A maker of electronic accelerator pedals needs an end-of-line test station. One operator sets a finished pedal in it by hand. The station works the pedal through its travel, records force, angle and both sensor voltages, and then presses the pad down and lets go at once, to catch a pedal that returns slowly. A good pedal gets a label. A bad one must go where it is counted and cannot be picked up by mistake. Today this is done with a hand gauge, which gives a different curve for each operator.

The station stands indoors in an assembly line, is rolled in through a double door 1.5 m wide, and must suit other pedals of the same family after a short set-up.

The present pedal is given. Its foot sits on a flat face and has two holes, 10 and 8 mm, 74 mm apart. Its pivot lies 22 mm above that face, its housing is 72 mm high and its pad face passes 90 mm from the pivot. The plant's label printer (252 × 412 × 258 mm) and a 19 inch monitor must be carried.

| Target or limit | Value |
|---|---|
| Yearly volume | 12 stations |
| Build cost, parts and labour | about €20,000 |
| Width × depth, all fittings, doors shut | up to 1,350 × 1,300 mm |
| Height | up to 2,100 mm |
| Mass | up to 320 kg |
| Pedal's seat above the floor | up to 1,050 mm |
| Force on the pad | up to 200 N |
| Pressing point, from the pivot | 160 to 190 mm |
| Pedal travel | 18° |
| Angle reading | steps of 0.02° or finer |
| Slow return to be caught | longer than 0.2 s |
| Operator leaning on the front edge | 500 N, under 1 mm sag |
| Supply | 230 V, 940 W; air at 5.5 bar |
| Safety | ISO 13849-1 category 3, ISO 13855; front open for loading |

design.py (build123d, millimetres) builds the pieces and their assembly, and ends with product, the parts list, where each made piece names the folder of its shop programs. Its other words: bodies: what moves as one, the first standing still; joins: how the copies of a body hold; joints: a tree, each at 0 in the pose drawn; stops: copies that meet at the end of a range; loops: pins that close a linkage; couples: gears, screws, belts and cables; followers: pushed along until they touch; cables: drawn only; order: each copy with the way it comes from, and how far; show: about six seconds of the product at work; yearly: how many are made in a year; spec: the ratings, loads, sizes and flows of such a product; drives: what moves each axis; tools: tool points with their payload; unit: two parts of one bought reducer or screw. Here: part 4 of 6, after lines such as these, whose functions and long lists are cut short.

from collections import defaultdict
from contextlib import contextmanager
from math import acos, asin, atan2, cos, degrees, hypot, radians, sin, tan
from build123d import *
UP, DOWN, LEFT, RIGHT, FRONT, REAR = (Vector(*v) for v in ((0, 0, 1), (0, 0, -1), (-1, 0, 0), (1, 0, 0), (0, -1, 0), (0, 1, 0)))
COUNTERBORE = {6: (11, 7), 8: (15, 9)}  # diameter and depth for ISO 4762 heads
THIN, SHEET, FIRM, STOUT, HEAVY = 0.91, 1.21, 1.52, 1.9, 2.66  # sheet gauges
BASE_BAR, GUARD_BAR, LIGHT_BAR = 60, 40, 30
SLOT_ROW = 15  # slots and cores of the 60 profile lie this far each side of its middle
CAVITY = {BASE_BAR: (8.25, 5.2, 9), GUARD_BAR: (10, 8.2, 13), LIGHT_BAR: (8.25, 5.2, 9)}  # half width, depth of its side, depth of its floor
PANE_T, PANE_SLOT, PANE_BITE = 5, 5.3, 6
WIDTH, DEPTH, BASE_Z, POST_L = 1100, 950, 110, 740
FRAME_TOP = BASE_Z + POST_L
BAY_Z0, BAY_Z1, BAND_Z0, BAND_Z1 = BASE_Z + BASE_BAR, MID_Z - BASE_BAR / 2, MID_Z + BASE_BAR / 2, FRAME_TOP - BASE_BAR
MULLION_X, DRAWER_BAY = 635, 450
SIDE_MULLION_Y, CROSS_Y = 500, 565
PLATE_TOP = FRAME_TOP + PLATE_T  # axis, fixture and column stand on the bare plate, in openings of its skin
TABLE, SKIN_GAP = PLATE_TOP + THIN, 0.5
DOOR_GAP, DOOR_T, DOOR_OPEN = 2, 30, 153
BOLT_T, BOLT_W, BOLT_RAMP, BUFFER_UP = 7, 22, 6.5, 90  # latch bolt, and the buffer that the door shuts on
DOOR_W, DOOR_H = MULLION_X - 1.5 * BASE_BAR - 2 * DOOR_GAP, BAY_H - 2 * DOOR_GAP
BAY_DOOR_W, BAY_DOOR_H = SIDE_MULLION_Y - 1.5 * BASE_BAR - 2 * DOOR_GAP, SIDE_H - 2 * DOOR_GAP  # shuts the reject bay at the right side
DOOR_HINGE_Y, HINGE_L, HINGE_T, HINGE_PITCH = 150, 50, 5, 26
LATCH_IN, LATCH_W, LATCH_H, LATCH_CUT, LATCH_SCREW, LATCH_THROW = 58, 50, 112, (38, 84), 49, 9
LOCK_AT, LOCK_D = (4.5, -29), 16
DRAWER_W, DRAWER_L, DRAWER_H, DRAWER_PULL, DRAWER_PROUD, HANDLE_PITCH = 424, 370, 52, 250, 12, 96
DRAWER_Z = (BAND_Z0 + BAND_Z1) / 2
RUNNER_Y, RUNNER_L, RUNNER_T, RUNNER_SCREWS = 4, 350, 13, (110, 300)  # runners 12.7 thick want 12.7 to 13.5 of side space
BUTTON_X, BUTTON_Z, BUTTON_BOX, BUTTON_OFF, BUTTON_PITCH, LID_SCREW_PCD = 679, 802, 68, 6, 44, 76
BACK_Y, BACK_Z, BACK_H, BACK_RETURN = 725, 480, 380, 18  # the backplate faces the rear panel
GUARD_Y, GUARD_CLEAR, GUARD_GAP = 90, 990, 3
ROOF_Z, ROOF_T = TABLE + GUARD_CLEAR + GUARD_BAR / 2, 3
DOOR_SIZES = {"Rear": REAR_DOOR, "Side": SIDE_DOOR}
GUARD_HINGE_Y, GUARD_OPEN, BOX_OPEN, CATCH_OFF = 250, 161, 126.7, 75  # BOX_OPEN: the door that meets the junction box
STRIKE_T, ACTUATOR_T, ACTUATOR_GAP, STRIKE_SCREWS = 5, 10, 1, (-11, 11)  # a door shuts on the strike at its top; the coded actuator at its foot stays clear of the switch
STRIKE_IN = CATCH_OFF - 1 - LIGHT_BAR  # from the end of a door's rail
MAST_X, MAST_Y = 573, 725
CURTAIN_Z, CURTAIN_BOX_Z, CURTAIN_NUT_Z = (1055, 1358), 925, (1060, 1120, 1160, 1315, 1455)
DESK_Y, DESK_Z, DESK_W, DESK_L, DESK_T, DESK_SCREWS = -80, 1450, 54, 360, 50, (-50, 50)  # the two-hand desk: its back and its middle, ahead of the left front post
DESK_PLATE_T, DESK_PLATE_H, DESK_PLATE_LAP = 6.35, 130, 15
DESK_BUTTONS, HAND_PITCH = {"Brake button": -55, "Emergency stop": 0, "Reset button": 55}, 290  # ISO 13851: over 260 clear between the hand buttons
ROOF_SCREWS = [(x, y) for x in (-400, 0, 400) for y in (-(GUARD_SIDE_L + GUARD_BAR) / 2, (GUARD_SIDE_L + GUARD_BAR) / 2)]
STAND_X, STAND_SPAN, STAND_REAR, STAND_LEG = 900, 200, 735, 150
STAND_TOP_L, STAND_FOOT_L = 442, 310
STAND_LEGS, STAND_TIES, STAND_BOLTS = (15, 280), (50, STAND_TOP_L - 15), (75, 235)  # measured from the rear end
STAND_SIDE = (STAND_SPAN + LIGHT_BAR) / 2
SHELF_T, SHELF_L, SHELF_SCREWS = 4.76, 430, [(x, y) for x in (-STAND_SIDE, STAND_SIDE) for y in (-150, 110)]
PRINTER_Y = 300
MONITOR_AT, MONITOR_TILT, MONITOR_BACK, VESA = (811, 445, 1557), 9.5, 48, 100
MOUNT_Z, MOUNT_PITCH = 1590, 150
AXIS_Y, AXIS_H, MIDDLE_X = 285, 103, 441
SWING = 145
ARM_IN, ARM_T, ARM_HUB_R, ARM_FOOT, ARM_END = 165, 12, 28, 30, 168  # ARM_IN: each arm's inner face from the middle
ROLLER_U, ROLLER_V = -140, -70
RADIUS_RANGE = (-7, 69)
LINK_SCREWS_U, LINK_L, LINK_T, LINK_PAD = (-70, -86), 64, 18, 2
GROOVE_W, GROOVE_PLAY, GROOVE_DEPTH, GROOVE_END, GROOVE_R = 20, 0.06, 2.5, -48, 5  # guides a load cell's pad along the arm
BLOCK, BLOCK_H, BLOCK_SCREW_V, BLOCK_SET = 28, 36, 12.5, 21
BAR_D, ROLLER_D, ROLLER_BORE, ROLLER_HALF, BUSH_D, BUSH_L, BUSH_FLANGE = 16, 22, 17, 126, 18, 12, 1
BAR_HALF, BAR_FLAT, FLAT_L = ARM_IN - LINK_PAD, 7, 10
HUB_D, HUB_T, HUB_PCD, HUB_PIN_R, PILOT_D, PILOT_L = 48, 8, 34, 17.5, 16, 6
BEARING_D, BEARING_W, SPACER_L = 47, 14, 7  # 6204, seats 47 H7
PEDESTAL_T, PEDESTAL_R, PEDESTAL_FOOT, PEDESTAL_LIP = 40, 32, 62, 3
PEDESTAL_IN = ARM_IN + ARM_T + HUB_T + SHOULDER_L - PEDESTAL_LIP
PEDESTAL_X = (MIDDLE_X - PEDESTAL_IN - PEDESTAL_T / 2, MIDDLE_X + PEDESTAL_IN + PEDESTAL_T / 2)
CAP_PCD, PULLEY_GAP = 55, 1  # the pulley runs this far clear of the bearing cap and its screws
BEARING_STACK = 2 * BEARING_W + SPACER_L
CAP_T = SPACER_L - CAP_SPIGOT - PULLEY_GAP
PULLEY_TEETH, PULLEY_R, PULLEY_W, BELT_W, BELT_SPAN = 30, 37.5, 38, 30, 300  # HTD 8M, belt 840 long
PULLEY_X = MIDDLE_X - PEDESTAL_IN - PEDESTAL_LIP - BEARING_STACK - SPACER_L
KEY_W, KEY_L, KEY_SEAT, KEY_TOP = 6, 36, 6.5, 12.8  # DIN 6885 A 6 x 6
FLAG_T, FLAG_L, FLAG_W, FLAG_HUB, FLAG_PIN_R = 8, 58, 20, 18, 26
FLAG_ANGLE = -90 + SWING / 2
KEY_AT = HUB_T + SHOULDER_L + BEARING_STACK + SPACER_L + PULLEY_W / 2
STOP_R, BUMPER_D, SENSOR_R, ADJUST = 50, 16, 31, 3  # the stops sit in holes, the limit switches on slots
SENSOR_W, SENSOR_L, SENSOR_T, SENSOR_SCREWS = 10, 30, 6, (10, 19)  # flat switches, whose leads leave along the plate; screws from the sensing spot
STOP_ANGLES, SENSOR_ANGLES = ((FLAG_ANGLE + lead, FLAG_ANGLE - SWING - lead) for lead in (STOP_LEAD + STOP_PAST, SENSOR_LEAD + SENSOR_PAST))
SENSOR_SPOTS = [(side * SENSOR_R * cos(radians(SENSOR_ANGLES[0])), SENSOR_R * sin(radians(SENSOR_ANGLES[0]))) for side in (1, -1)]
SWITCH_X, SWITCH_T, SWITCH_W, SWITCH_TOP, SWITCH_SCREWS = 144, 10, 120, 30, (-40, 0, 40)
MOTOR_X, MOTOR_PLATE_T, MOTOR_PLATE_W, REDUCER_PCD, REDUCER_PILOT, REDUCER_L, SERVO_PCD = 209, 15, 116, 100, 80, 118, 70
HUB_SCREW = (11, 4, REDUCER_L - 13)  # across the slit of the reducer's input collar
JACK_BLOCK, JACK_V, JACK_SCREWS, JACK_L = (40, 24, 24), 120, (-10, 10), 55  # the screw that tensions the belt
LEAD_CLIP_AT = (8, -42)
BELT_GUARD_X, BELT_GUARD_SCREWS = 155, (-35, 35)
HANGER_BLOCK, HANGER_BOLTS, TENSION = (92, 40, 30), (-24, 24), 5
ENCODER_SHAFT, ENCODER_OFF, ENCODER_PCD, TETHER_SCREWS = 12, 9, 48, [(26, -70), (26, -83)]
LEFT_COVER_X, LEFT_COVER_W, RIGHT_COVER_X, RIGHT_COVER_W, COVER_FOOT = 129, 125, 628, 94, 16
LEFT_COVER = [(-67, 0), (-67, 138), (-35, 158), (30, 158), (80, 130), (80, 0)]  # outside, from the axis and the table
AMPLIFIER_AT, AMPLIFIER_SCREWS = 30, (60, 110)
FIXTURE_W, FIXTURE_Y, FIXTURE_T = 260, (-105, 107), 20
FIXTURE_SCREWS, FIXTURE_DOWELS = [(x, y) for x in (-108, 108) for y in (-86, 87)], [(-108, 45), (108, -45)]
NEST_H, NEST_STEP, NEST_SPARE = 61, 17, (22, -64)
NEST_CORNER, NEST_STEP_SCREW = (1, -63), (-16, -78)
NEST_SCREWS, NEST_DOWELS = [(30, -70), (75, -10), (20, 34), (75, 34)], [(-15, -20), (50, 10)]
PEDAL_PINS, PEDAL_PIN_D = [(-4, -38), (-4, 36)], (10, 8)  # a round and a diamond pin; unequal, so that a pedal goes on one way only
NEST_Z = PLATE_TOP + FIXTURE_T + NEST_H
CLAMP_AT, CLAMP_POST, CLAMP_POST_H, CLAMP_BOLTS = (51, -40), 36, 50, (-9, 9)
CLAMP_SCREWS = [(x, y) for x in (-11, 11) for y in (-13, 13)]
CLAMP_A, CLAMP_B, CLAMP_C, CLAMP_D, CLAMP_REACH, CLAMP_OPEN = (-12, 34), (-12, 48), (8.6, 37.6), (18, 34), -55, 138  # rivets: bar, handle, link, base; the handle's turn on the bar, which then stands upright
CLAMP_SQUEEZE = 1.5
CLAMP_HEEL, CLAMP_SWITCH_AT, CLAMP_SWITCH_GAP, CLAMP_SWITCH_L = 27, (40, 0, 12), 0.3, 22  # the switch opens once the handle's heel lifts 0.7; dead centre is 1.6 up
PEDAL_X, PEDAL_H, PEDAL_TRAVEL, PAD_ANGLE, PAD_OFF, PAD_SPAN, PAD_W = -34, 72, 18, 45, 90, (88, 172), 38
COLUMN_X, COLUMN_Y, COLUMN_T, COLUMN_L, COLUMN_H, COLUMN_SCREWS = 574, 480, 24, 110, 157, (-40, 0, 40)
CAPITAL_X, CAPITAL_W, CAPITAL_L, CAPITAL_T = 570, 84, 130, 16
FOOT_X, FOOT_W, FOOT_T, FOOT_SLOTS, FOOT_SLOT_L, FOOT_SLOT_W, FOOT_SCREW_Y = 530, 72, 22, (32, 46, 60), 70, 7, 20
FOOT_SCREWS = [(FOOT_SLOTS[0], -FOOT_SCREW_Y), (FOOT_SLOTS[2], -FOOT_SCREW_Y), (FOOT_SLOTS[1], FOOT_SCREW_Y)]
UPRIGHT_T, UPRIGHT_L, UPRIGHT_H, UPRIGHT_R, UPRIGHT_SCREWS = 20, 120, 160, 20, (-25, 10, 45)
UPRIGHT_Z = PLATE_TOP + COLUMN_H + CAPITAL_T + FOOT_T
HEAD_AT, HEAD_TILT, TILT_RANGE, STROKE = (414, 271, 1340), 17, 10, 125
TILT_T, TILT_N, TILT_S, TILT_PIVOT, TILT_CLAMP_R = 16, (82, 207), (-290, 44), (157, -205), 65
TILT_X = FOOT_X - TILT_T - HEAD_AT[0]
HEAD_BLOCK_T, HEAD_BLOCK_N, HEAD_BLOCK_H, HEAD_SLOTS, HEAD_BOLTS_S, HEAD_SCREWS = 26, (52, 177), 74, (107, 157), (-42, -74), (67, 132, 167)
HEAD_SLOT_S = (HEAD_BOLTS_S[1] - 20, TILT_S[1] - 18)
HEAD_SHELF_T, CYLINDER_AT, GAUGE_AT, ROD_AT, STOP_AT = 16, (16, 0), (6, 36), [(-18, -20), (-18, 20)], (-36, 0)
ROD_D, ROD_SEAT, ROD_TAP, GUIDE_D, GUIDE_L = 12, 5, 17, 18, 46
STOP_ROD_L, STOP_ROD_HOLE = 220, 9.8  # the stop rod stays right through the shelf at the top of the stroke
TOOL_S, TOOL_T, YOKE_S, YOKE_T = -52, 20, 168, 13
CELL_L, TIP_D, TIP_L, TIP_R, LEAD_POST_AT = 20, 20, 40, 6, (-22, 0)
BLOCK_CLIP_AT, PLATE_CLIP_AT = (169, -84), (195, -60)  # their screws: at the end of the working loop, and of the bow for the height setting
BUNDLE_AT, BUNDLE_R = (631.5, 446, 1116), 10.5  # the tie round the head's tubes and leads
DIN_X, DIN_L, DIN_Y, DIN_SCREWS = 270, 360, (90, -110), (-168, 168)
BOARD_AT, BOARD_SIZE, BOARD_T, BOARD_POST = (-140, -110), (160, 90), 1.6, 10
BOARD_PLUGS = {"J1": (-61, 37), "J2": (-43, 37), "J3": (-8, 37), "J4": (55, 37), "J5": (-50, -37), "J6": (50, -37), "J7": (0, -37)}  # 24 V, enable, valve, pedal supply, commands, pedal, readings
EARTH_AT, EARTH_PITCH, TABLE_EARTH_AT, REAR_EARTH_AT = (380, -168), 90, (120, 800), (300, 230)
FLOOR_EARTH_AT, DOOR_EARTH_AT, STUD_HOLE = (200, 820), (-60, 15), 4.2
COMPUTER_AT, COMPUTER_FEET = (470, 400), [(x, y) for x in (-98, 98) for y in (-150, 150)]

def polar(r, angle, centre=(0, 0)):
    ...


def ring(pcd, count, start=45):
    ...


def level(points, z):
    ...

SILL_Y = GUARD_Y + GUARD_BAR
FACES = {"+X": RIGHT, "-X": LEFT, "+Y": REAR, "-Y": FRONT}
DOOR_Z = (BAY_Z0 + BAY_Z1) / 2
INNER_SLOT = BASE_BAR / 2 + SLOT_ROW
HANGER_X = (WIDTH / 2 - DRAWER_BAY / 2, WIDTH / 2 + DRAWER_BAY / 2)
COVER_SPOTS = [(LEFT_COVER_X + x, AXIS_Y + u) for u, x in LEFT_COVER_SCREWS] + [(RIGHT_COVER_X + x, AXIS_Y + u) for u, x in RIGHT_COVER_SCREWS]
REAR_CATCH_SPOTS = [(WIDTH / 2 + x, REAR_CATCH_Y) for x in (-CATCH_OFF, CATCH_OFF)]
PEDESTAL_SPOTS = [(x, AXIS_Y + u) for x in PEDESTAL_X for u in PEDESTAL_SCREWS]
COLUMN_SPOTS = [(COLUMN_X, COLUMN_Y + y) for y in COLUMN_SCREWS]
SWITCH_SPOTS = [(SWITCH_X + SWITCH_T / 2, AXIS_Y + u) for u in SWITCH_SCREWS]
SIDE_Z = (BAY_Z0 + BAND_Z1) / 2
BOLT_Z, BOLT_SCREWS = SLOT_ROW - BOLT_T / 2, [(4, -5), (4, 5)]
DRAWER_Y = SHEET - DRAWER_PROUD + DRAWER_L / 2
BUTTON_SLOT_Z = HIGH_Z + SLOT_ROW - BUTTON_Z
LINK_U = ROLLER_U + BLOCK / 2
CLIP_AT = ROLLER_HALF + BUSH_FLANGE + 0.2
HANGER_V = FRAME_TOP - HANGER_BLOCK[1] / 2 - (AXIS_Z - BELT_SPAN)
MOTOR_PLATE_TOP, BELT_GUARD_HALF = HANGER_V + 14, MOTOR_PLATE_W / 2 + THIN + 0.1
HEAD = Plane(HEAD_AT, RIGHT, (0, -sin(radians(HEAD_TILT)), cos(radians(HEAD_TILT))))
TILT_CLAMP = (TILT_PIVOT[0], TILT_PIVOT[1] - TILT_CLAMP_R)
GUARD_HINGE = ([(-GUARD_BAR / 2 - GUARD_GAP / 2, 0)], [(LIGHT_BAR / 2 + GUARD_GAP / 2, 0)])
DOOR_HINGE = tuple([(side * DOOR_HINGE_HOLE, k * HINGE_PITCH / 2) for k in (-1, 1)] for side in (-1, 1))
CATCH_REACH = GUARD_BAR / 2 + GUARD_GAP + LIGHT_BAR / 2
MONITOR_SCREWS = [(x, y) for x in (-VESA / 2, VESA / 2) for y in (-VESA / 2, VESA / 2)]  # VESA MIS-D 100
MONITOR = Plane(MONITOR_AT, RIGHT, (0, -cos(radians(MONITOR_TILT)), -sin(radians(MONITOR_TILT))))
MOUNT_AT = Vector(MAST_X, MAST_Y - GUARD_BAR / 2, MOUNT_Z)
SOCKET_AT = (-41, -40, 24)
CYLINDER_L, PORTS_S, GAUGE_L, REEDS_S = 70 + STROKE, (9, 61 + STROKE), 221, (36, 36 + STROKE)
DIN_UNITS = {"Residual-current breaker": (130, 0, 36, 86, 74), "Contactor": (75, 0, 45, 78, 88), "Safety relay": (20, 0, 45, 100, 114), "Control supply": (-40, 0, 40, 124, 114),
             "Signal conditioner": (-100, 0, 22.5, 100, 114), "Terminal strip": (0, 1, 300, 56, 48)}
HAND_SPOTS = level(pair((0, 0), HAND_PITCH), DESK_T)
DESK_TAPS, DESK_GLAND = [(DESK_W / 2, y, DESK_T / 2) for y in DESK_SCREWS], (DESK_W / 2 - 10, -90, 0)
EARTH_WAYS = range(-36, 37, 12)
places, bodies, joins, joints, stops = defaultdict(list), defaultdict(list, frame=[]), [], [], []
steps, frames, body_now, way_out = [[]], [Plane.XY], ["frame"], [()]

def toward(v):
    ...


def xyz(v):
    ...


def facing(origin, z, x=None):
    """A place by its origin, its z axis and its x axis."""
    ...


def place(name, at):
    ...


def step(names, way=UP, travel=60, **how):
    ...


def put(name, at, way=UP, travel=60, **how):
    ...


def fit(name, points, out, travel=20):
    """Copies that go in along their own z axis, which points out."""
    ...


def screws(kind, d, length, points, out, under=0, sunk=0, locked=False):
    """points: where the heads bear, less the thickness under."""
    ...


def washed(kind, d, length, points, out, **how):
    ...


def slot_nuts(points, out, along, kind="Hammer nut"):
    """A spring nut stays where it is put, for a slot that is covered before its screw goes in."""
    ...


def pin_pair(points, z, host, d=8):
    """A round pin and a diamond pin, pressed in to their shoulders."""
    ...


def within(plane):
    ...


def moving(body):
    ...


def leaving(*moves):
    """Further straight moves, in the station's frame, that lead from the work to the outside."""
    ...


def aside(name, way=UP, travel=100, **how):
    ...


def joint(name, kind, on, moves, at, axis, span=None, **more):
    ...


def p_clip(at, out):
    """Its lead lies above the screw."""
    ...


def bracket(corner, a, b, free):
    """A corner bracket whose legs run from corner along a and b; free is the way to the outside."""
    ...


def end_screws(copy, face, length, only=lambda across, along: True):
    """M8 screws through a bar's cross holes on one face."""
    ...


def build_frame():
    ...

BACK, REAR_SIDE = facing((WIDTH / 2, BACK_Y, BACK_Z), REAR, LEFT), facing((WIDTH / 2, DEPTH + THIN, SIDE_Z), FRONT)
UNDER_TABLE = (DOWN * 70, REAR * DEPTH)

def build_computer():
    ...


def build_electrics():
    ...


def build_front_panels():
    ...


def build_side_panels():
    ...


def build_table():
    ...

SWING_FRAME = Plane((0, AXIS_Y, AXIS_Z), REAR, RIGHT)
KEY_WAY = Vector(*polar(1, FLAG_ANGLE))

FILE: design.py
def build_swing():
    """In the swing frame z is the station's x; side is -1 on the left."""
    with within(SWING_FRAME):
        with aside("swing unit", REAR, 120):
            with moving("crossbar"):
                put("Crossbar", (ROLLER_U, ROLLER_V, MIDDLE_X))
                with moving("roller"), aside("roller", UP, 300):
                    roller = put("Roller", (ROLLER_U, ROLLER_V, MIDDLE_X))
                    for side in (-1, 1):
                        joins.append([*fit("Roller bush", [(ROLLER_U, ROLLER_V, MIDDLE_X + side * ROLLER_HALF)], UP * side), roller, "press"])
                for side in (-1, 1):  # a load cell on each side: the pedal's force has no way past them
                    out = UP * side
                    joins.append([*fit("Circlip 16", [(ROLLER_U, ROLLER_V, MIDDLE_X + side * (CLIP_AT + 0.05))], out, 40), "Crossbar-1", "snap"])
                    put("End block", facing((ROLLER_U, ROLLER_V, MIDDLE_X + side * BAR_HALF), -out, LEFT * side), out, 35)
                    screws("Lock", 6, 16, [(ROLLER_U, ROLLER_V + BAR_FLAT + 16, MIDDLE_X + side * (BAR_HALF - BLOCK_SET))], REAR)
                    put("Load cell", facing((LINK_U, ROLLER_V, MIDDLE_X + side * ARM_IN), -out), RIGHT, 20)
                    screws("Cap", 5, 40, [(ROLLER_U - BLOCK / 2, ROLLER_V + v, MIDDLE_X + side * (BAR_HALF - LINK_T / 2)) for v in (-BLOCK_SCREW_V, BLOCK_SCREW_V)], LEFT)
            for side, shaft in ((-1, "Drive shaft"), (1, "Encoder shaft")):
                out, face = UP * side, MIDDLE_X + side * (ARM_IN + ARM_T)
                with moving("arm"), aside(f"arm {side + 3 >> 1}", out, 20):
                    plate = put("Swing plate", (0, 0, min(face, face - side * ARM_T)))
                    joins.append([put("Diamond pin 8", facing(KEY_WAY * HUB_PIN_R + UP * face, out, KEY_WAY), out, 10), plate, "press"])
                    joins.append([*fit("Lead clip", [(*LEAD_CLIP_AT, face - side * ARM_T)], -out), plate, "glue"])
                with moving("crossbar"):
                    washers, bolts = washed("Button", 6, 25, [(u, ROLLER_V, face - side * GROOVE_DEPTH) for u in LINK_SCREWS_U], out, locked=True)
                if side < 0:
                    joint("contact radius", "slide", "arm", "crossbar", (LINK_SCREWS_U[0], ROLLER_V, face), LEFT, RADIUS_RANGE, holds_by=[washers[0], plate])
                    stops.extend({"joint": "contact radius", "at": at, "between": [bolt, plate]} for at, bolt in zip(RADIUS_RANGE, bolts))
                with moving("arm"):
                    put(shaft, facing((0, 0, face), out, KEY_WAY), out, 20)
                    screws("Cap", 6, 20, level(ring(HUB_PCD, 4, 45 + FLAG_ANGLE), face - side * ARM_T), -out)
                with within(facing((0, 0, MIDDLE_X + side * PEDESTAL_IN), out, RIGHT * side)):
                    with aside(f"pedestal {side + 3 >> 1}", UP, 110):
                        put("Pedestal", (0, 0, 0))
                        for z in (PEDESTAL_LIP, PEDESTAL_LIP + BEARING_W + SPACER_L):
                            if z > PEDESTAL_LIP:
                                put("Bearing spacer", (0, 0, z - SPACER_L), UP, 40)
                            with moving("arm"):
                                if z > PEDESTAL_LIP:
                                    put("Shaft spacer", (0, 0, z - SPACER_L), UP, 40)
                                inner = place("Bearing inner ring", (0, 0, z))
                            step([inner, place("Bearing outer ring", (0, 0, z))], UP, 40)
                            joins.append([inner, shaft + "-1", "press"])
                        put("Bearing cap", (0, 0, PEDESTAL_T), UP, 20)
                        screws("Countersunk", 3, 12, level(ring(CAP_PCD, 4), PEDESTAL_T + CAP_T), UP)
                    if side > 0:
                        build_encoder()
            with moving("arm"):
                put("Shaft spacer", (0, 0, PULLEY_X), DOWN, 60)
                put("Key", facing(KEY_WAY * KEY_SEAT + UP * (MIDDLE_X - ARM_IN - ARM_T - KEY_AT), KEY_WAY, KEY_WAY.cross(UP)), KEY_WAY, 15)
                pulley = put("Pulley", facing((0, 0, PULLEY_X - PULLEY_W), UP, KEY_WAY), DOWN, 60)
                joins.append([put("Dowel 8x20", KEY_WAY * FLAG_PIN_R + UP * (PULLEY_X - PULLEY_W - FLAG_T), DOWN, 20), pulley, "press"])
                put("Stop flag", facing((0, 0, end := PULLEY_X - PULLEY_W - FLAG_T), UP, KEY_WAY), DOWN, 20)
                fit("End washer", [(0, 0, end)], DOWN)
                screws("Cap", 8, 20, [(0, 0, end - 3)], DOWN, locked=True)
        joint("swing", "hinge", "frame", "arm", (0, 0, PEDESTAL_X[0]), DOWN, (0, SWING))
        joint("roller", "hinge", "crossbar", "roller", (ROLLER_U, ROLLER_V, MIDDLE_X), UP)
    with leaving(*UNDER_TABLE):
        screws("Cap", 8, 25, level(PEDESTAL_SPOTS[4:], FRAME_TOP), DOWN)
        put("Motor hanger", facing((MOTOR_X + MOTOR_PLATE_T, AXIS_Y, FRAME_TOP - HANGER_BLOCK[1] / 2), RIGHT), DOWN, 20)
    with leaving(DOWN * 25, REAR * DEPTH):
        screws("Cap", 8, 65, level(PEDESTAL_SPOTS[:4], FRAME_TOP - HANGER_BLOCK[1]), DOWN)


def build_encoder():
    """In the right pedestal's frame."""
    tether = PEDESTAL_T + ENCODER_OFF
    with moving("arm"):
        joins.append([put("Circlip 20", (0, 0, PEDESTAL_LIP + BEARING_STACK), UP, 60), "Encoder shaft-1", "snap"])
    fit("Encoder spacer", level(TETHER_SCREWS, PEDESTAL_T), UP)
    with aside("encoder", UP, 60):
        with moving("arm"):
            hub = place("Encoder hub", (0, 0, tether + THIN))
        step([hub, place("Encoder", (0, 0, tether + THIN))])
        put("Encoder bracket", (0, 0, tether), DOWN, 10)
        screws("Button", 3, 6, level(ring(ENCODER_PCD, 3, 90), tether), DOWN)
    screws("Button", 4, 20, level(TETHER_SCREWS, tether + THIN), UP)
    joins.append([hub, "Encoder shaft-1", "clamp"])


def build_drive():
    face = MOTOR_X + MOTOR_PLATE_T
    with within(SWING_FRAME), within(Plane((0, -BELT_SPAN, 0), RIGHT, UP)):
        with leaving(LEFT * 600), aside("gear motor", FRONT, 130):
            with moving("drive pulley"):
                output = place("Reducer output", (0, 0, face))
            with moving("servo rotor"):
                hub, rotor = place("Reducer input", (0, 0, face)), place("Servo rotor", (0, 0, face + REDUCER_L))
            step([place("Reducer", (0, 0, face)), output, hub])
            step([place("Servo motor", (0, 0, face + REDUCER_L)), rotor], UP, 40)
            joins.append([hub, rotor, "clamp"])
            with moving("servo rotor"):
                fit("Cap screw M4x12", [Vector(HUB_SCREW) + UP * face], REAR, 60)
            screws("Cap", 5, 16, level(ring(SERVO_PCD, 4), face + REDUCER_L + 8), UP)
            put("Motor plate", (0, 0, MOTOR_X), DOWN, 70)
            screws("Cap", 6, 20, level(ring(REDUCER_PCD, 4), MOTOR_X + COUNTERBORE[6][1]), DOWN, sunk=COUNTERBORE[6][1])
            with aside("belt jack", UP, 30):
                fit("Jack screw", [(0, HANGER_V - HANGER_BLOCK[1] / 2 - JACK_L, middle := face + JACK_BLOCK[2] / 2)], FRONT)
                put("Nut M8", facing((0, JACK_V - JACK_BLOCK[1] / 2, middle), FRONT), REAR, JACK_L)
                put("Jack block", (0, JACK_V, face), REAR, JACK_L)
            screws("Cap", 6, 30, [(u, JACK_V, MOTOR_X) for u in JACK_SCREWS], DOWN)
        with leaving(*UNDER_TABLE):
            washed("Cap", 8, 35, [(u, HANGER_V, MOTOR_X) for u in HANGER_BOLTS], DOWN)
        put("Belt", (0, BELT_SPAN, PULLEY_X - PULLEY_W / 2), in_place="threaded")  # hung slack over the upper pulley and down through the table
        with leaving(LEFT * 600), moving("drive pulley"):
            step([place(name, (0, 0, PULLEY_X - PULLEY_W)) for name in ("Slip hub", "Slip pulley")], DOWN, 45)
            fit("End washer", [(0, 0, PULLEY_X - PULLEY_W)], DOWN)
            screws("Cap", 8, 20, [(0, 0, PULLEY_X - PULLEY_W - 3)], DOWN, locked=True)
        joint("drive pulley", "hinge", "frame", "drive pulley", (0, 0, face), DOWN)
        joint("servo rotor", "hinge", "frame", "servo rotor", (0, 0, face + REDUCER_L), DOWN)
    with within(SWING_FRAME):
        with leaving(LEFT * 30), aside("switch plate", REAR, 3.5):
            put("Switch plate", (0, 0, SWITCH_X))
            spots = [polar(STOP_R, a) for a in STOP_ANGLES]
            fit("Stop bumper", level(spots, SWITCH_X + SWITCH_T), UP, 25)
            fit("Washer M8", level(spots, SWITCH_X), DOWN)
            fit("Nut M8", level(spots, SWITCH_X - 1.6), DOWN)
            fit("Limit switch", level(SENSOR_SPOTS, SWITCH_X + SWITCH_T), UP)
            washed("Button", 3, 16, [(u, v + dv, SWITCH_X) for u, v in SENSOR_SPOTS for dv in SENSOR_SCREWS], DOWN)
    with leaving(*UNDER_TABLE):
        screws("Cap", 5, 20, level(SWITCH_SPOTS, FRAME_TOP), DOWN)
    with within(SWING_FRAME), within(Plane((0, -BELT_SPAN, 0), RIGHT, UP)), leaving(DOWN * 70, LEFT * 400):
        put("Belt guard", (0, 0, BELT_GUARD_X), DOWN, 70)
        for out in (LEFT, RIGHT):
            screws("Button", 4, 8, [(out.X * BELT_GUARD_HALF, v, MOTOR_X + MOTOR_PLATE_T / 2) for v in BELT_GUARD_SCREWS], out)
    with within(Plane((LEFT_COVER_X, AXIS_Y, TABLE), REAR, RIGHT)), aside("left cover", REAR, 170):
        cover = put("Left cover", (0, 0, 0))
        joins.append([put("Left cover end", (0, 0, 0), DOWN, 10), cover, "weld"])  # TIG
        joins.append([put("Left cover cheek", (0, 0, LEFT_COVER_W - SHEET), UP, 10), cover, "weld"])  # TIG
        put("Load cell amplifier", facing((LEFT_COVER[-1][0], 0, AMPLIFIER_AT), RIGHT, DOWN), RIGHT, 20)
        screws("Button", 4, 8, [(LEFT_COVER[-1][0] - SHEET, v, AMPLIFIER_AT) for v in AMPLIFIER_SCREWS], LEFT)
    with within(Plane((RIGHT_COVER_X, AXIS_Y, TABLE), REAR, RIGHT)), aside("right cover", REAR, 170):
        cover = put("Right cover", (0, 0, 0))
        joins.append([put("Right cover end", (0, 0, RIGHT_COVER_W - SHEET), UP, 10), cover, "weld"])  # TIG
    screws("Button", 4, 8, level(COVER_SPOTS, TABLE + SHEET), UP)


FIXTURE = Plane((MIDDLE_X, AXIS_Y, PLATE_TOP), RIGHT, UP)
CLAMP = Plane((MIDDLE_X + CLAMP_AT[0], AXIS_Y + CLAMP_AT[1], NEST_Z + CLAMP_POST_H), RIGHT, UP)
CLAMP_SWITCH_FACE = (*CLAMP_SWITCH_AT[:2], CLAMP_HEEL - CLAMP_SWITCH_GAP)


def build_fixture():
    top = FIXTURE_T + NEST_H
    with within(FIXTURE):
        with aside("fixture", UP, 60):
            plate = put("Fixture plate", (0, 0, 0))
            pin_pair(NEST_DOWELS, FIXTURE_T, plate)
            nest = put("Nest", (0, 0, FIXTURE_T))
            screws("Cap", 8, 25, level(NEST_SCREWS, COUNTERBORE[8][1]), DOWN)
            screws("Cap", 6, 30, level([NEST_STEP_SCREW], FIXTURE_T + NEST_STEP), UP)
            pin_pair(PEDAL_PINS, top, nest, PEDAL_PIN_D[0])
            put("Clamp post", (*CLAMP_AT, top))
            screws("Cap", 6, 55, [(CLAMP_AT[0] + x, CLAMP_AT[1], top + CLAMP_POST_H - COUNTERBORE[6][1]) for x in CLAMP_BOLTS], UP)
        screws("Cap", 8, 20, level(FIXTURE_SCREWS, FIXTURE_T - COUNTERBORE[8][1]), UP)
        with moving("pedal lever"):
            lever = place("Pedal lever", Plane((PEDAL_X, 0, AXIS_H), REAR, RIGHT))
        step([housing := place("Pedal housing", (0, 0, top)), lever], UP, 40)
        joins.append([housing, nest, "rests"])  # on two pins; the toggle clamp holds it down
        joins.append([put("Test plug", Vector(SOCKET_AT) + UP * top, DOWN, 14), housing, "press"])  # a plug with a latch
        joint("pedal", "hinge", "frame", "pedal lever", (PEDAL_X, 0, AXIS_H), LEFT, (0, PEDAL_TRAVEL))
    with within(CLAMP):
        with aside("toggle clamp", UP, 30):
            parts = [place("Clamp base", (0, 0, 0))]
            for body, name, at in (("clamp bar", "Clamp bar", (0, 0, 0)), ("clamp bar", "Clamp tip", (CLAMP_REACH, 0, PEDAL_H - CLAMP_POST_H - CLAMP_SQUEEZE)), ("clamp link", "Clamp link", (0, 0, 0)),
                                   ("clamp handle", "Clamp handle", (0, 0, 0)), ("clamp handle", "Clamp grip", (0, 0, 0))):
                with moving(body):
                    parts.append(place(name, at))
            step(parts, UP, 30)
            fit("Clamp switch", [CLAMP_SWITCH_FACE], DOWN, 30)
            fit("Switch nut", [CLAMP_SWITCH_AT], DOWN)
        screws("Button", 4, 10, level(CLAMP_SCREWS, 2), UP)
        joint("clamp bar", "hinge", "frame", "clamp bar", (CLAMP_A[0], 0, CLAMP_A[1]), REAR)
        joint("clamp", "hinge", "clamp bar", "clamp handle", (CLAMP_B[0], 0, CLAMP_B[1]), FRONT, (0, CLAMP_OPEN), holds_by=["Clamp link-1", "Clamp base-1"])
        joint("clamp link", "hinge", "frame", "clamp link", (CLAMP_D[0], 0, CLAMP_D[1]), REAR)


REED_WAY, TUBE_WAYS = Vector(*polar(1, 50)), [Vector(0, *polar(1, angle)) for angle in (65, -65)]


def build_column():
    put("Column", facing((COLUMN_X - COLUMN_T / 2, COLUMN_Y, PLATE_TOP), RIGHT))
    with leaving(*UNDER_TABLE):
        screws("Cap", 8, 25, level(COLUMN_SPOTS, FRAME_TOP), DOWN)
    put("Column top", (CAPITAL_X, COLUMN_Y, PLATE_TOP + COLUMN_H))
    screws("Cap", 8, 25, level(COLUMN_SPOTS[::2], PLATE_TOP + COLUMN_H + CAPITAL_T - COUNTERBORE[8][1]), UP)
    with moving("upright"), aside("upright"):
        foot = put("Slotted foot", (FOOT_X, COLUMN_Y, UPRIGHT_Z - FOOT_T))
        put("Upright", facing((FOOT_X, COLUMN_Y, UPRIGHT_Z), RIGHT))
        screws("Cap", 8, 30, [(FOOT_X + UPRIGHT_T / 2, COLUMN_Y + y, UPRIGHT_Z - FOOT_T + COUNTERBORE[8][1]) for y in UPRIGHT_SCREWS], DOWN)
    washers, bolts = washed("Cap", 6, 35, [(FOOT_X + x, COLUMN_Y + y, UPRIGHT_Z) for x, y in FOOT_SCREWS], UP)
    reach = (FOOT_SLOT_L + FOOT_SLOT_W - 6) / 2 - FOOT_SCREW_Y
    joint("head reach", "slide", "frame", "upright", (FOOT_X, COLUMN_Y, UPRIGHT_Z), REAR, (-reach, reach), holds_by=[washers[0], foot])
    stops.extend({"joint": "head reach", "at": at, "between": [bolt, foot]} for at, bolt in ((reach, bolts[0]), (-reach, bolts[2])))
    with within(HEAD), moving("head"):
        plate = put("Tilting plate", facing((TILT_X, 0, 0), RIGHT), LEFT, 30)
        p_clip((TILT_X + TILT_T, *PLATE_CLIP_AT), RIGHT)
        washed("Cap", 10, 35, [(TILT_X + TILT_T + UPRIGHT_T, *TILT_PIVOT)], RIGHT, locked=True)
        with moving("upright"):
            washers, bolts = washed("Cap", 10, 35, [(TILT_X, *TILT_CLAMP)], LEFT)
        joint("head tilt", "hinge", "upright", "head", (TILT_X, *TILT_PIVOT), RIGHT, (-TILT_RANGE, TILT_RANGE), holds_by=[washers[0], plate])
        stops.extend({"joint": "head tilt", "at": at, "between": [bolts[0], plate]} for at in (-TILT_RANGE, TILT_RANGE))
        with moving("shelf"), aside("press slide", LEFT, 80):
            shelf = put("Cylinder shelf", (0, 0, 0))
            step([barrel := place("Cylinder", (*CYLINDER_AT, 0)), piston := slid("Cylinder piston", (*CYLINDER_AT, 0))], UP, 80)
            put("Nose nut", facing((*CYLINDER_AT, -HEAD_SHELF_T), DOWN, REAR), DOWN, 60)
            joins.extend([bush, shelf, "press"] for bush in fit("Guide bush", level(ROD_AT, 0), UP, 50))
            step([place("Stroke gauge", (*GAUGE_AT, 0)), slid("Stroke gauge rod", (*GAUGE_AT, 0))], UP, 70)
            with moving("slide"):
                fit("Rod nut", [(*CYLINDER_AT, TOOL_S + 5)], DOWN, 25)
                put("Tool plate", (0, 0, TOOL_S), DOWN, 25)
                fit("Guide rod", level(ROD_AT, TOOL_S - ROD_SEAT), UP, 70)
                screws("Cap", 6, 25, level(ROD_AT, TOOL_S - TOOL_T), DOWN)
                with aside("stroke stop"):
                    put("Rod yoke", (0, 0, YOKE_S))
                    fit("Stop rod", [(*STOP_AT, YOKE_S + YOKE_T + 19)], UP, STOP_ROD_L)
                    fit("Black nut M8", [(*STOP_AT, YOKE_S + YOKE_T)], UP, 30)
                    for s in (YOKE_S, STROKE + 13.6, STROKE + 6.8):
                        put("Black nut M8", facing((*STOP_AT, s), DOWN, REAR), DOWN, s + 30)
                screws("Button", 6, 20, level(ROD_AT, YOKE_S + YOKE_T), UP)
                put("Tip load cell", (0, 0, TOOL_S - TOOL_T), DOWN, 15)
                fit("Press tip", [(0, 0, TOOL_S - TOOL_T - CELL_L)], DOWN)
                fit("Lead post", level([LEAD_POST_AT], TOOL_S - TOOL_T), DOWN)
            for s in REEDS_S:
                joins.append([put("Reed switch", facing((*CYLINDER_AT, s), UP, REED_WAY), REED_WAY, 25), barrel, "snap"])
            for s, way in zip(PORTS_S, TUBE_WAYS):
                put("Throttle", facing((CYLINDER_AT[0] + 15, CYLINDER_AT[1], s), RIGHT, way), RIGHT, 15)
            put("Head block", facing((TILT_X - HEAD_BLOCK_T, 0, 0), RIGHT), DOWN, 20)
            screws("Cap", 6, 30, [(TILT_X - HEAD_BLOCK_T / 2, n, 0) for n in HEAD_SCREWS], UP)
            p_clip((TILT_X - HEAD_BLOCK_T, *BLOCK_CLIP_AT), LEFT)
        with moving("shelf"):
            washers, bolts = washed("Cap", 8, 35, [(TILT_X + TILT_T, n, s) for n in HEAD_SLOTS for s in HEAD_BOLTS_S], RIGHT)
        height = (HEAD_SLOT_S[0] - HEAD_BOLTS_S[1] - 0.5, HEAD_SLOT_S[1] - HEAD_BOLTS_S[0] + 0.5)
        joint("head height", "slide", "head", "shelf", (TILT_X, HEAD_SLOTS[0], HEAD_BOLTS_S[0]), UP, height, holds_by=[washers[0], plate])
        stops.extend({"joint": "head height", "at": at, "between": [bolt, plate]} for at, bolt in zip(height, (bolts[1], bolts[0])))
        joint("press", "slide", "shelf", "slide", (*CYLINDER_AT, 0), DOWN, (0, STROKE))
        stops.extend([{"joint": "press", "at": 0, "between": [piston, barrel]}, {"joint": "press", "at": STROKE, "between": ["Black nut M8-4", shelf]}])
    put("Cable tie", facing(BUNDLE_AT, (0, -1, 4)), in_place="tied")


def slid(name, at):
    with moving("slide"):
        return place(name, at)


def build_stand():
    foot, top = TABLE + LIGHT_BAR / 2, TABLE + 1.5 * LIGHT_BAR + STAND_LEG
    sides = (STAND_X - STAND_SIDE, STAND_X + STAND_SIDE)
    with leaving(RIGHT * 400), aside("printer stand", UP, 90):
        feet, tops = [], []
        for x, face in zip(sides, ("-X", "+X")):
            if feet:
                for y, z in [(STAND_FOOT_L - LIGHT_BAR / 2, foot)] + [(y, top) for y in STAND_TIES]:
                    put("Stand tie", facing((STAND_X - STAND_SPAN / 2, STAND_REAR - y, z), RIGHT), RIGHT)
                end_screws(feet[0], "-X", 40)
                end_screws(tops[0], "-X", 40)
            with aside(f"stand side {len(feet) + 1}", FACES[face]):
                feet.append(put("Stand foot rail", facing((x, STAND_REAR, foot), FRONT)))
                fit("Stand leg", [(x, STAND_REAR - y, TABLE + LIGHT_BAR) for y in STAND_LEGS], UP)
                end_screws(feet[-1], "-Y", 40)
                tops.append(put("Stand top rail", facing((x, STAND_REAR, top), FRONT)))
                end_screws(tops[-1], "+Y", 40)
                for rail, z, length in ((feet[-1], foot, STAND_FOOT_L), (tops[-1], top, STAND_TOP_L)):
                    for y, out in ((STAND_REAR, REAR), (STAND_REAR - length, FRONT)):
                        joins.append([*fit("End cap", [(x, y, z)], out, 10), rail, "press"])
        end_screws(feet[1], "+X", 40)
        end_screws(tops[1], "+X", 40)
    for rail, inward in zip(feet, (RIGHT, LEFT)):
        with leaving(UP * 10, inward * 50, FRONT * DEPTH):
            end_screws(rail, "+Y", 30)
    with leaving(RIGHT * 400), within(Plane((STAND_X, STAND_REAR - SHELF_L / 2, top + LIGHT_BAR / 2), RIGHT, UP)):
        slot_nuts(level(SHELF_SCREWS, 0), UP, REAR)
        shelf = put("Printer shelf", (0, 0, 0))
        screws("Button", 6, 12, level(SHELF_SCREWS, SHELF_T), UP)
    with leaving(RIGHT * 400):
        step(parts := [place(name, (STAND_X, PRINTER_Y, top + LIGHT_BAR / 2 + SHELF_T)) for name in ("Label printer", "Printer cover", "Printer display")], UP, 20)
    joins.append([parts[0], shelf, "rests"])


CURTAIN_BOX = facing((WIDTH, GUARD_Y + GUARD_BAR / 2, CURTAIN_BOX_Z), RIGHT)
DESK = facing((-DESK_PLATE_T - DESK_W / 2, DESK_Y, DESK_Z), FRONT)


def build_guard():
    half = GUARD_BAR / 2
    for x, out in ((half, LEFT), (WIDTH - half, RIGHT)):
        with aside(f"guard side {1 + (x > half)}"):
            posts = [put("Guard post", (x, GUARD_Y + half, TABLE))]
            sill = put("Guard sill", facing((x, SILL_Y, TABLE + half), REAR, LEFT), REAR)
            put("Guard side rail", facing((x, SILL_Y, ROOF_Z), REAR, -out), REAR)
            end_screws(posts[0], "-Y", 45)
            end_screws(put("Guard post", facing((x, DEPTH - half, TABLE), UP, LEFT), REAR), "-Y", 45)
        with leaving(UP * 20, out * 100):
            end_screws(sill, "+Y", 35)
    put("Monitor post", (MAST_X, MAST_Y, TABLE))
    with leaving(*UNDER_TABLE):
        screws("Cap", 8, 25, [(MAST_X, MAST_Y, FRAME_TOP)], DOWN)
    for y in (GUARD_Y + half, MAST_Y, DEPTH - half):
        put("Guard rail", facing((GUARD_BAR, y, ROOF_Z), RIGHT))
    for k, (x, inward) in enumerate(((GUARD_BAR, RIGHT), (WIDTH - GUARD_BAR, LEFT)), 1):
        end_screws(f"Guard side rail-{k}", "-X", 45)
        bracket((x, SILL_Y, ROOF_Z), inward, REAR, UP)
        bracket((x, DEPTH - GUARD_BAR, ROOF_Z), inward, FRONT, UP)
        bracket((MAST_X + inward.X * half, MAST_Y, ROOF_Z - half), inward, DOWN, REAR * 3)
    with within(Plane((WIDTH / 2, (GUARD_Y + DEPTH) / 2, ROOF_Z + half), RIGHT, UP)):
        slot_nuts(level(ROOF_SCREWS, 0), UP, RIGHT)
        put("Roof pane", (0, 0, 0))
        washed("Button", 6, 12, level(ROOF_SCREWS, ROOF_T), UP)
    slot_nuts(spots := [MOUNT_AT + UP * z for z in (-MOUNT_PITCH / 2, MOUNT_PITCH / 2)], FRONT, UP)
    with aside("monitor", FRONT):
        put("Monitor arm", MOUNT_AT)
        with within(MONITOR):
            step([place("Monitor", (0, 0, 0)), place("Monitor screen", (0, 0, 0))])
            screws("Button", 4, 10, level(MONITOR_SCREWS, -MONITOR_BACK - 3), DOWN)
    screws("Button", 6, 12, spots, FRONT, 5)
    slot_nuts(spots := [(WIDTH, GUARD_Y + half, z) for z in CURTAIN_Z], RIGHT, UP)
    step([place("Curtain bracket", p) for p in spots], RIGHT, 20)
    screws("Button", 6, 10, spots, RIGHT, HEAVY)
    with within(CURTAIN_BOX):
        slot_nuts(spots := [(0, y, 0) for y in (-48, 48)], UP, REAR)
        put("Curtain junction box", (0, 0, 0))
        screws("Cap", 6, 12, spots, UP, 5)
        put("Curtain plug", facing((-12, 30, 14), LEFT, UP), LEFT, 15)
    joins.extend([nut, "Guard post-1", "clamp"] for nut in slot_nuts([(GUARD_BAR, GUARD_Y + half, z) for z in CURTAIN_NUT_Z], RIGHT, UP, "Curtain nut"))
    with within(facing((0, GUARD_Y + half, DESK_Z), LEFT, FRONT)):
        slot_nuts(spots := [(0, y, 0) for y in DESK_SCREWS], UP, REAR)
        put("Desk plate", (0, 0, 0))
        screws("Button", 6, 16, spots, UP, DESK_PLATE_T)
    with within(DESK):
        step([place("Two-hand desk", (0, 0, 0))] + [place("Hand button", p) for p in HAND_SPOTS] + [place(name, (0, y, DESK_T)) for name, y in DESK_BUTTONS.items()], LEFT, 20)
        screws("Button", 6, 16, DESK_TAPS, RIGHT, DESK_PLATE_T)


@contextmanager
def hung(name, kind, hinge, offset, opens, **way):
    """Builds a door aside and hangs it; the frame's y axis is the hinge line, z points outward and x across the door."""
    fixed, swung = ([(x, y + dy, 0) for y in (-offset, offset) for x, dy in leaf] for leaf in hinge)
    slot_nuts(fixed, UP, REAR)
    with aside(name, **way):
        with moving(name):
            yield
            if hinge is GUARD_HINGE:
                slot_nuts(swung, UP, REAR)
        for y in (-offset, offset):
            with moving(name):
                leaf = place(f"{kind} hinge leaf", (0, y, 0))
            step([place(f"{kind} hinge", (0, y, 0)), leaf], UP, 20)
        with moving(name):
            heads = screws("Button", 6, 12, swung, UP, HINGE_T)
            if hinge is DOOR_HINGE:
                fit("Nut M6", level(swung, -SHEET), DOWN)
    stops.append({"joint": name, "at": opens, "between": [heads[0], screws("Button", 6, 12, fixed, UP, HINGE_T)[0]]})


def guard_doors():
    """Name, kind, hinge frame and widest opening of each door."""
    rear_z, side_z, gap = TABLE + GUARD_CLEAR / 2, TABLE + GUARD_BAR / 2 + GUARD_CLEAR / 2, GUARD_GAP / 2
    yield "rear left door", "Rear", facing((GUARD_BAR + gap, DEPTH, rear_z), REAR, RIGHT), GUARD_OPEN
    yield "rear right door", "Rear", facing((WIDTH - GUARD_BAR - gap, DEPTH, rear_z), REAR, LEFT), GUARD_OPEN
    for side, x, out in (("left", 0, LEFT), ("right", WIDTH, RIGHT)):
        yield f"{side} front door", "Side", facing((x, SILL_Y + gap, side_z), out, REAR), BOX_OPEN if x else GUARD_OPEN
        yield f"{side} back door", "Side", facing((x, DEPTH - GUARD_BAR - gap, side_z), out, FRONT), GUARD_OPEN


catches = {}

def build_catches():
    half, x0 = LIGHT_BAR / 2, GUARD_GAP / 2
    with leaving(UP * 30, REAR * 100):
        fit("Door switch", level(REAR_CATCH_SPOTS, TABLE), UP)
        screws("Cap", 6, 16, level(REAR_CATCH_SPOTS, TABLE + 8), UP)
    for name, kind, hinge_line, _ in guard_doors():
        w, h = DOOR_SIZES[kind]
        with within(hinge_line):
            for side in (s for s in (-1, 1) if kind == "Side" or toward(REAR * s).Z > 0):
                spot = (x0 + w - LIGHT_BAR - STRIKE_IN, side * (h / 2 - half + CATCH_REACH), -GUARD_BAR)
                with leaving(toward(FRONT * side) * 90, toward(UP) * 150):
                    slot_nuts([spot], DOWN, RIGHT)
                    names = ("Door catch", "Catch holder") if (upper := toward(REAR * side).Z > 0) else ("Side door switch",)
                    step(parts := [place(part, facing(spot, DOWN, RIGHT * side)) for part in names], DOWN, 12)
                    with leaving(toward(RIGHT) * -40, *way_out[-1]):
                        screws("Cap", 6, 12, [spot], DOWN, 5)
                if upper:
                    catches[name] = parts[0], side


def build_doors():
    half, x0 = LIGHT_BAR / 2, GUARD_GAP / 2
    for name, kind, hinge_line, opens in guard_doors():
        w, h = DOOR_SIZES[kind]
        with within(hinge_line):
            with hung(name, "Guard", GUARD_HINGE, GUARD_HINGE_Y, opens):
                stile = put(f"{kind} door stile", facing((x0 + half, h / 2, -half), FRONT))
                put(f"{kind} door rail", facing((x0 + LIGHT_BAR, half - h / 2, -half), RIGHT, REAR), RIGHT)
                put(f"{kind} door rail", facing((x0 + w - LIGHT_BAR, h / 2 - half, -half), LEFT, FRONT), RIGHT)
                end_screws(stile, "-X", 40)
                put(f"{kind} pane", (x0 + w / 2, 0, -half - PANE_T / 2), RIGHT, w)
                end_screws(put(f"{kind} door stile", facing((x0 + w - half, -h / 2, -half), REAR, LEFT), RIGHT), "-X", 40)
                slot_nuts([knob := (x0 + w - half, 0, 0)], UP, REAR)
                fit("Door knob", [knob], UP)
                (catch, up), x, y, floor = catches[name], x0 + w - LIGHT_BAR - STRIKE_IN, h / 2 - half, -CAVITY[LIGHT_BAR][2]  # the screws' heads bear on the floor of the outer slot
                strike, = fit("Strike", [(x, up * y, -LIGHT_BAR)], DOWN)
                screws("Cap", 4, 25, [(x + dx, up * y, floor) for dx in STRIKE_SCREWS], UP, sunk=-floor)
                fit("Coded actuator", [(x, -up * y, -LIGHT_BAR)], DOWN)
                fit("One-way screw", [(x + dx, -up * y, floor) for dx in STRIKE_SCREWS], UP, 45)
            if opens == BOX_OPEN:
                stops[-1]["between"] = [stile, "Curtain junction box-1"]
            joint(name, "hinge", "frame", name, (0, 0, HINGE_T), FRONT, (0, opens), holds_by=[catch, strike])
            stops.append({"joint": name, "at": 0, "between": [strike, catch]})


def build_drawer():
    with aside("drawer", FRONT, 400):
        with moving("drawer"):
            put("Drawer", (WIDTH / 2, DRAWER_Y, DRAWER_Z - DRAWER_H / 2))
            joins.append([*fit("Sheet grommet", [(WIDTH / 2, DRAWER_Y + DRAWER_L / 2, DRAWER_Z)], REAR), "Drawer-1", "snap"])
            put("Drawer front", facing((WIDTH / 2, -DRAWER_PROUD, DRAWER_Z), REAR), FRONT, 30)
            put("Bow handle", facing((WIDTH / 2, -DRAWER_PROUD, DRAWER_Z), FRONT), FRONT, 20)
            with leaving(REAR * 20, UP * 60):
                screws("Button", 5, 10, [(WIDTH / 2 + x, 2 * SHEET - DRAWER_PROUD, DRAWER_Z) for x in (-HANDLE_PITCH / 2, HANDLE_PITCH / 2)], REAR)
        for x, inward in zip(HANGER_X, (RIGHT, LEFT)):
            at = facing((x, RUNNER_Y, DRAWER_Z), UP * inward.X, inward)
            with moving("drawer"):
                slide = place("Runner slide", at)
            step([channel := place("Runner", at), slide], -inward, 20)
            with moving("drawer"):
                screws("Button", 4, 8, [(x, RUNNER_Y + y, DRAWER_Z) for y in RUNNER_SCREWS], inward, RUNNER_T + SHEET)
        with moving("drawer"):
            joins.append([put("Keyboard", (WIDTH / 2, 100, DRAWER_Z - DRAWER_H / 2 + SHEET)), "Drawer-1", "rests"])
    for x, inward in zip(HANGER_X, (RIGHT, LEFT)):
        with leaving(REAR * DEPTH):
            screws("Button", 4, 6, [(x, RUNNER_Y + y, DRAWER_Z) for y in RUNNER_SCREWS], -inward, STOUT)
    joint("drawer", "slide", "frame", "drawer", (WIDTH / 2, RUNNER_L / 2, DRAWER_Z), FRONT, (0, DRAWER_PULL))
    stops.extend({"joint": "drawer", "at": at, "between": [slide, channel]} for at in (0, DRAWER_PULL))


def fit_latch(door, name, w, inward):
    """In the frame of a door w wide; inward is the way off its back, in the station's frame."""
    with within(Plane((w / 2 - LATCH_IN, 0, 0), RIGHT, UP)):
        with moving(name):
            slide, lock = place("Latch slide", (0, 0, 0)), place("Latch lock", (*LOCK_AT, 0))
        step([case := place("Latch", (0, 0, 0)), slide, lock], DOWN, 25)
        screws("Button", 4, 6, [(0, y, SHEET) for y in (-LATCH_SCREW, LATCH_SCREW)], UP)
        with moving(name):
            with leaving(inward * 40):
                put("Latch bolt", (0, 0, BOLT_Z), LEFT, 15)
            screws("Button", 3, 16, level(BOLT_SCREWS, BOLT_Z + BOLT_T), UP)
        joint(name, "slide", door, name, (0, 0, 0), LEFT, (0, LATCH_THROW), holds_by=[slide, case])
        stops.extend({"joint": name, "at": at, "between": [slide, case]} for at in (0, LATCH_THROW))


def build_front():
    with within(Plane((BUTTON_X, 0, BUTTON_Z), RIGHT, UP)):
        slot_nuts(spots := [(x, 0, BUTTON_SLOT_Z) for x in (-BUTTON_PITCH / 2, BUTTON_PITCH / 2)], FRONT, RIGHT)
        put("Button bracket", (0, 0, 0), FRONT, 20)
        screws("Button", 6, 10, spots, FRONT, STOUT)
        fit("Cable sleeve", [(0, -STOUT, BUTTON_SLOT_Z)], FRONT, BASE_BAR + 10)
        y = -BUTTON_OFF - BUTTON_BOX / 2
        step([place(name, (0, y, z)) for name, z in (("Button box", 0), ("Button box lid", 37), ("Button bezel", 63), ("Start button", 67))]
             + [place("Lid screw", (dx, y + dy, 60.5)) for dx, dy in ring(LID_SCREW_PCD, 4)], FRONT, 80)
        screws("Button", 4, 8, [(x, y, -STOUT) for x, _, _ in spots], DOWN)
    slot_nuts(spots := [(MULLION_X - BASE_BAR / 2, INNER_SLOT, DOOR_Z + BUFFER_UP)], LEFT, UP)
    buffer, = fit("Door buffer", spots, LEFT)
    screws("Cap", 6, 12, spots, LEFT, 4, 10)
    hook = {"at": [MULLION_X - BASE_BAR / 2 + 3, SLOT_ROW, DOOR_Z], "axis": [0, 0, 1], "angle": 5}  # the bolt goes into its slot first
    with within(facing((BASE_BAR + DOOR_GAP / 2, 0, DOOR_Z), FRONT)):
        with leaving(FRONT * 100), hung("cabinet door", "Cabinet", DOOR_HINGE, DOOR_HINGE_Y, DOOR_OPEN, way=LEFT, travel=12, turn=hook), within(facing((DOOR_GAP / 2 + DOOR_W / 2, 0, 0), DOWN)):
            door = put("Cabinet door", (0, 0, 0))
            with within(facing((-DOOR_W / 2, *DOOR_EARTH_AT), RIGHT)):
                joins.append([put("Clinch stud", (0, 0, 0), DOWN, 15), door, "press"])  # its head sinks flush into the sheet
                fit("Earth lug", [(0, 0, SHEET)], UP)
                fit("Nut M4", [(0, 0, SHEET + 1)], UP)
            fit_latch("cabinet door", "latch", DOOR_W, REAR)
        joint("cabinet door", "hinge", "frame", "cabinet door", (0, 0, HINGE_T), FRONT, (0, DOOR_OPEN), after={"latch": LATCH_THROW})
        stops.append({"joint": "cabinet door", "at": 0, "between": [door, buffer]})


def build_bay_door():
    """Hung on the right front post; its bolt locks into the side mullion."""
    face = SIDE_MULLION_Y - BASE_BAR / 2
    slot_nuts(spots := [(WIDTH - INNER_SLOT, face, SIDE_Z + BUFFER_UP)], FRONT, UP)
    buffer, = fit("Door buffer", spots, FRONT)
    screws("Cap", 6, 12, spots, FRONT, 4, 10)
    hook = {"at": [WIDTH - SLOT_ROW, face + 3, SIDE_Z], "axis": [0, 0, 1], "angle": 5}  # the bolt goes into its slot first
    with within(facing((WIDTH, BASE_BAR + DOOR_GAP / 2, SIDE_Z), RIGHT)):
        with leaving(RIGHT * 100), hung("bay door", "Cabinet", DOOR_HINGE, DOOR_HINGE_Y, DOOR_OPEN, way=LEFT, travel=12, turn=hook), within(facing((DOOR_GAP / 2 + BAY_DOOR_W / 2, 0, 0), DOWN)):
            door = put("Bay door", (0, 0, 0))
            fit_latch("bay door", "bay latch", BAY_DOOR_W, LEFT)
        joint("bay door", "hinge", "frame", "bay door", (0, 0, HINGE_T), FRONT, (0, DOOR_OPEN), after={"bay latch": LATCH_THROW})
        stops.append({"joint": "bay door", "at": 0, "between": [door, buffer]})


def copies(name, part):
    return [at * part for at in places[name]]


for stage in (build_frame, build_computer, build_front_panels, build_table, build_swing, build_drive, build_fixture, build_column, build_guard, build_catches, build_stand, build_doors, build_drawer, build_side_panels, build_electrics, build_front, build_bay_door):
    stage()


# ---------------------------------------------------------------- cables and air lines
# Mains 230 V, 10 A: plug, gland, isolator, residual-current breaker C10, ways 0 to 5 of the terminal strip.
#   From there: filter, contactor and servo drive (2.8 A, 9 A peak); control supply; pedal supply; computer (250 W); monitor (20 W); printer (90 W).
# Earth: from the cord to the earth bar on the backplate, and from there to the terminal strip, the left panel, the rear panel, the floor, the cabinet door and the table plate.
#   The cabinet door is locked with a key and the rear panel is screwed on; the isolator's terminals are shrouded.
# 24 V, 5 A, from the control supply to ways 6 to 10: safety relay, contactor coil, brake (0.3 A), interface board, valve (0.13 A), dump valve (0.13 A), fan (0.13 A), amplifiers, sensors.
# Pedal supply 0 to 30 V, 2 A, set by the computer: the interface board fuses it, reads it, and only then switches it to each of the pedal's two sensors.
#   Each sensor's supply, current and signal go from the board to the acquisition card.
# Servo motor and brake: servo drive, orange cable 4 x 0.75 + 2 x 0.5; its encoder: servo drive, grey cable. The computer commands the drive.
# Limit switches: the servo drive's own limit inputs, which stop the arm within 1 degree.
# Arm encoder, the amplifier that sums both load cells, tip cell (by the signal conditioner), stroke gauge, reed switches, clamp switch, both pressure switches
#   and reject sensor: ways 11 to 29, and one multicore to the computer's acquisition card. No test starts unless the clamp switch sees the handle past centre.
# Safety relay (ISO 13849, category 3); every input has two channels, and none is bridged:
#   The desk's two shrouded hand buttons: a two-hand control (ISO 13851, type III C). Only while both are held does the relay lift the drive's safe torque off,
#     feed the valve and open the dump valve; the computer is told on way 26, and can't override it. A pedal is loaded with no torque and no air supply.
#     Arm and slide stop within 0.1 s, for which ISO 13855 asks 1600 x 0.1 + 250 = 410 mm; both buttons lie further than that from them, at the longest radius too.
#     The start button on the table's edge is no safety input: it tells the computer, on way 15, that a pedal is loaded, and moves nothing.
#   Emergency stop and the switches of all six guard doors: these also drop the contactor, until the reset button is pressed and let go. A reset moves nothing.
#     Each switch answers only to its own door's coded actuator, which one-way screws hold (ISO 14119); it has no magnet, and is no stop.
#   Brake button: while it is held after a stop, the brake opens and the arm can be lifted by hand.
#   Junction box: a spare pair of inputs, for the light curtain that every station needs before release, besides the two-hand control; the model doesn't have it.
# Air 5.5 bar: air unit with soft start, 5/3 valve (driven by the interface board), pilot check block, two 6 mm tubes to the cylinder's exhaust throttles.
#   With no current or no supply both checks shut: the slide stops where it is, and at the top 5.5 bar stays under the piston (227 N against a weight of 11 N).
#   Each cycle first feeds the rod side; the computer lowers the slide only once the pre-charge switch on that line (way 12) reads 5 bar,
#   so the lower throttle always has air to meter, and the tip meets the pad at 150 mm/s.

cables = []
LANE, UNDER_Z = 198, 750  # field cables pass under the cross rail, over the backplate, and drop this far off its face
GREY, BLUE, DARK, EARTH = "#8c8e90 plastic", "#6fa8dc plastic", "black rubber", "green plastic"


def lead(d, finish, *corners, bend=None):
    """A cable along straight runs with round corners; a body's name holds for the corners after it."""
    body, run, through = "frame", [], []
    for corner in corners:
        if isinstance(corner, str):
            body = corner
        elif not run or (Vector(corner) - run[-1][1]).length > 0.1:
            run.append((body, Vector(corner)))
    legs = [b[1] - a[1] for a, b in zip(run, run[1:])]
    room = [leg.length * (0.95 if k in (0, len(legs) - 1) else 0.5) for k, leg in enumerate(legs)]
    marks = [(*run[0], legs[0])]
    for k, (body, corner) in enumerate(run[1:-1]):
        back = min((bend or 5 * d) * tan(radians(legs[k].get_angle(legs[k + 1])) / 2), *room[k:k + 2])
        marks += [(body, corner - legs[k].normalized() * back, legs[k]), (body, corner + legs[k + 1].normalized() * back, legs[k + 1])]
    for body, at, way in [*marks, (*run[-1], legs[-1])]:
        if through and (at - Vector(*through[-1][1])).length < 2:
            through.pop()
        through.append([body, [round(c, 1) for c in at], xyz(way.normalized())])
    cables.append({"d": d, "finish": finish, "through": through})


def on_back(centre, x, y, z):
    return BACK.from_local_coords((centre[0] + x, centre[1] + y, z))


def terminal(name, k, side=1):
    x, rail, w, h, d = DIN_UNITS[name]
    return on_back((DIN_X + x, DIN_Y[rail]), 10 * ((w // 10 - 1) / 2 - k), side * 0.39 * h, 0.7 * d)


def way(k, side=1):
    return terminal("Terminal strip", k, side)


def board(name):
    return on_back(BOARD_AT, *BOARD_PLUGS[name], BOARD_POST + BOARD_T + 8)


def at_y(p, y):
    return Vector(p.X, y, p.Z)


def off_back(p, depth=LANE):
    return at_y(p, BACK_Y + depth)


def earth(k):
    return on_back(EARTH_AT, EARTH_WAYS[k], 0, 8)


def jumper(d, finish, a, b, depth):
    """Between two terminals, at a depth off the backplate."""
    lead(d, finish, a, off_back(a, depth), off_back(b, depth), b)


def to_lane(x, y, end, z=UNDER_Z, depth=LANE):
    """The corners from a place in the cabinet, over or under the backplate, to a terminal."""
    return [(x, y, z), (end.X, BACK_Y + depth, z), off_back(end, depth), end]


def on_head(*corners):
    return [HEAD.from_local_coords(c) for c in corners]


def computer(x, z):
    """A socket in the computer's back, and the corner behind it."""
    socket = Vector(COMPUTER_AT[0] + x, COMPUTER_AT[1] + 198, BAY_Z0 + z)
    return [socket + REAR * 55, socket]


def from_computer(d, finish, x, z, end):
    corner, socket = computer(x, z)
    lead(d, finish, socket, *to_lane(corner.X, corner.Y, end, corner.Z))
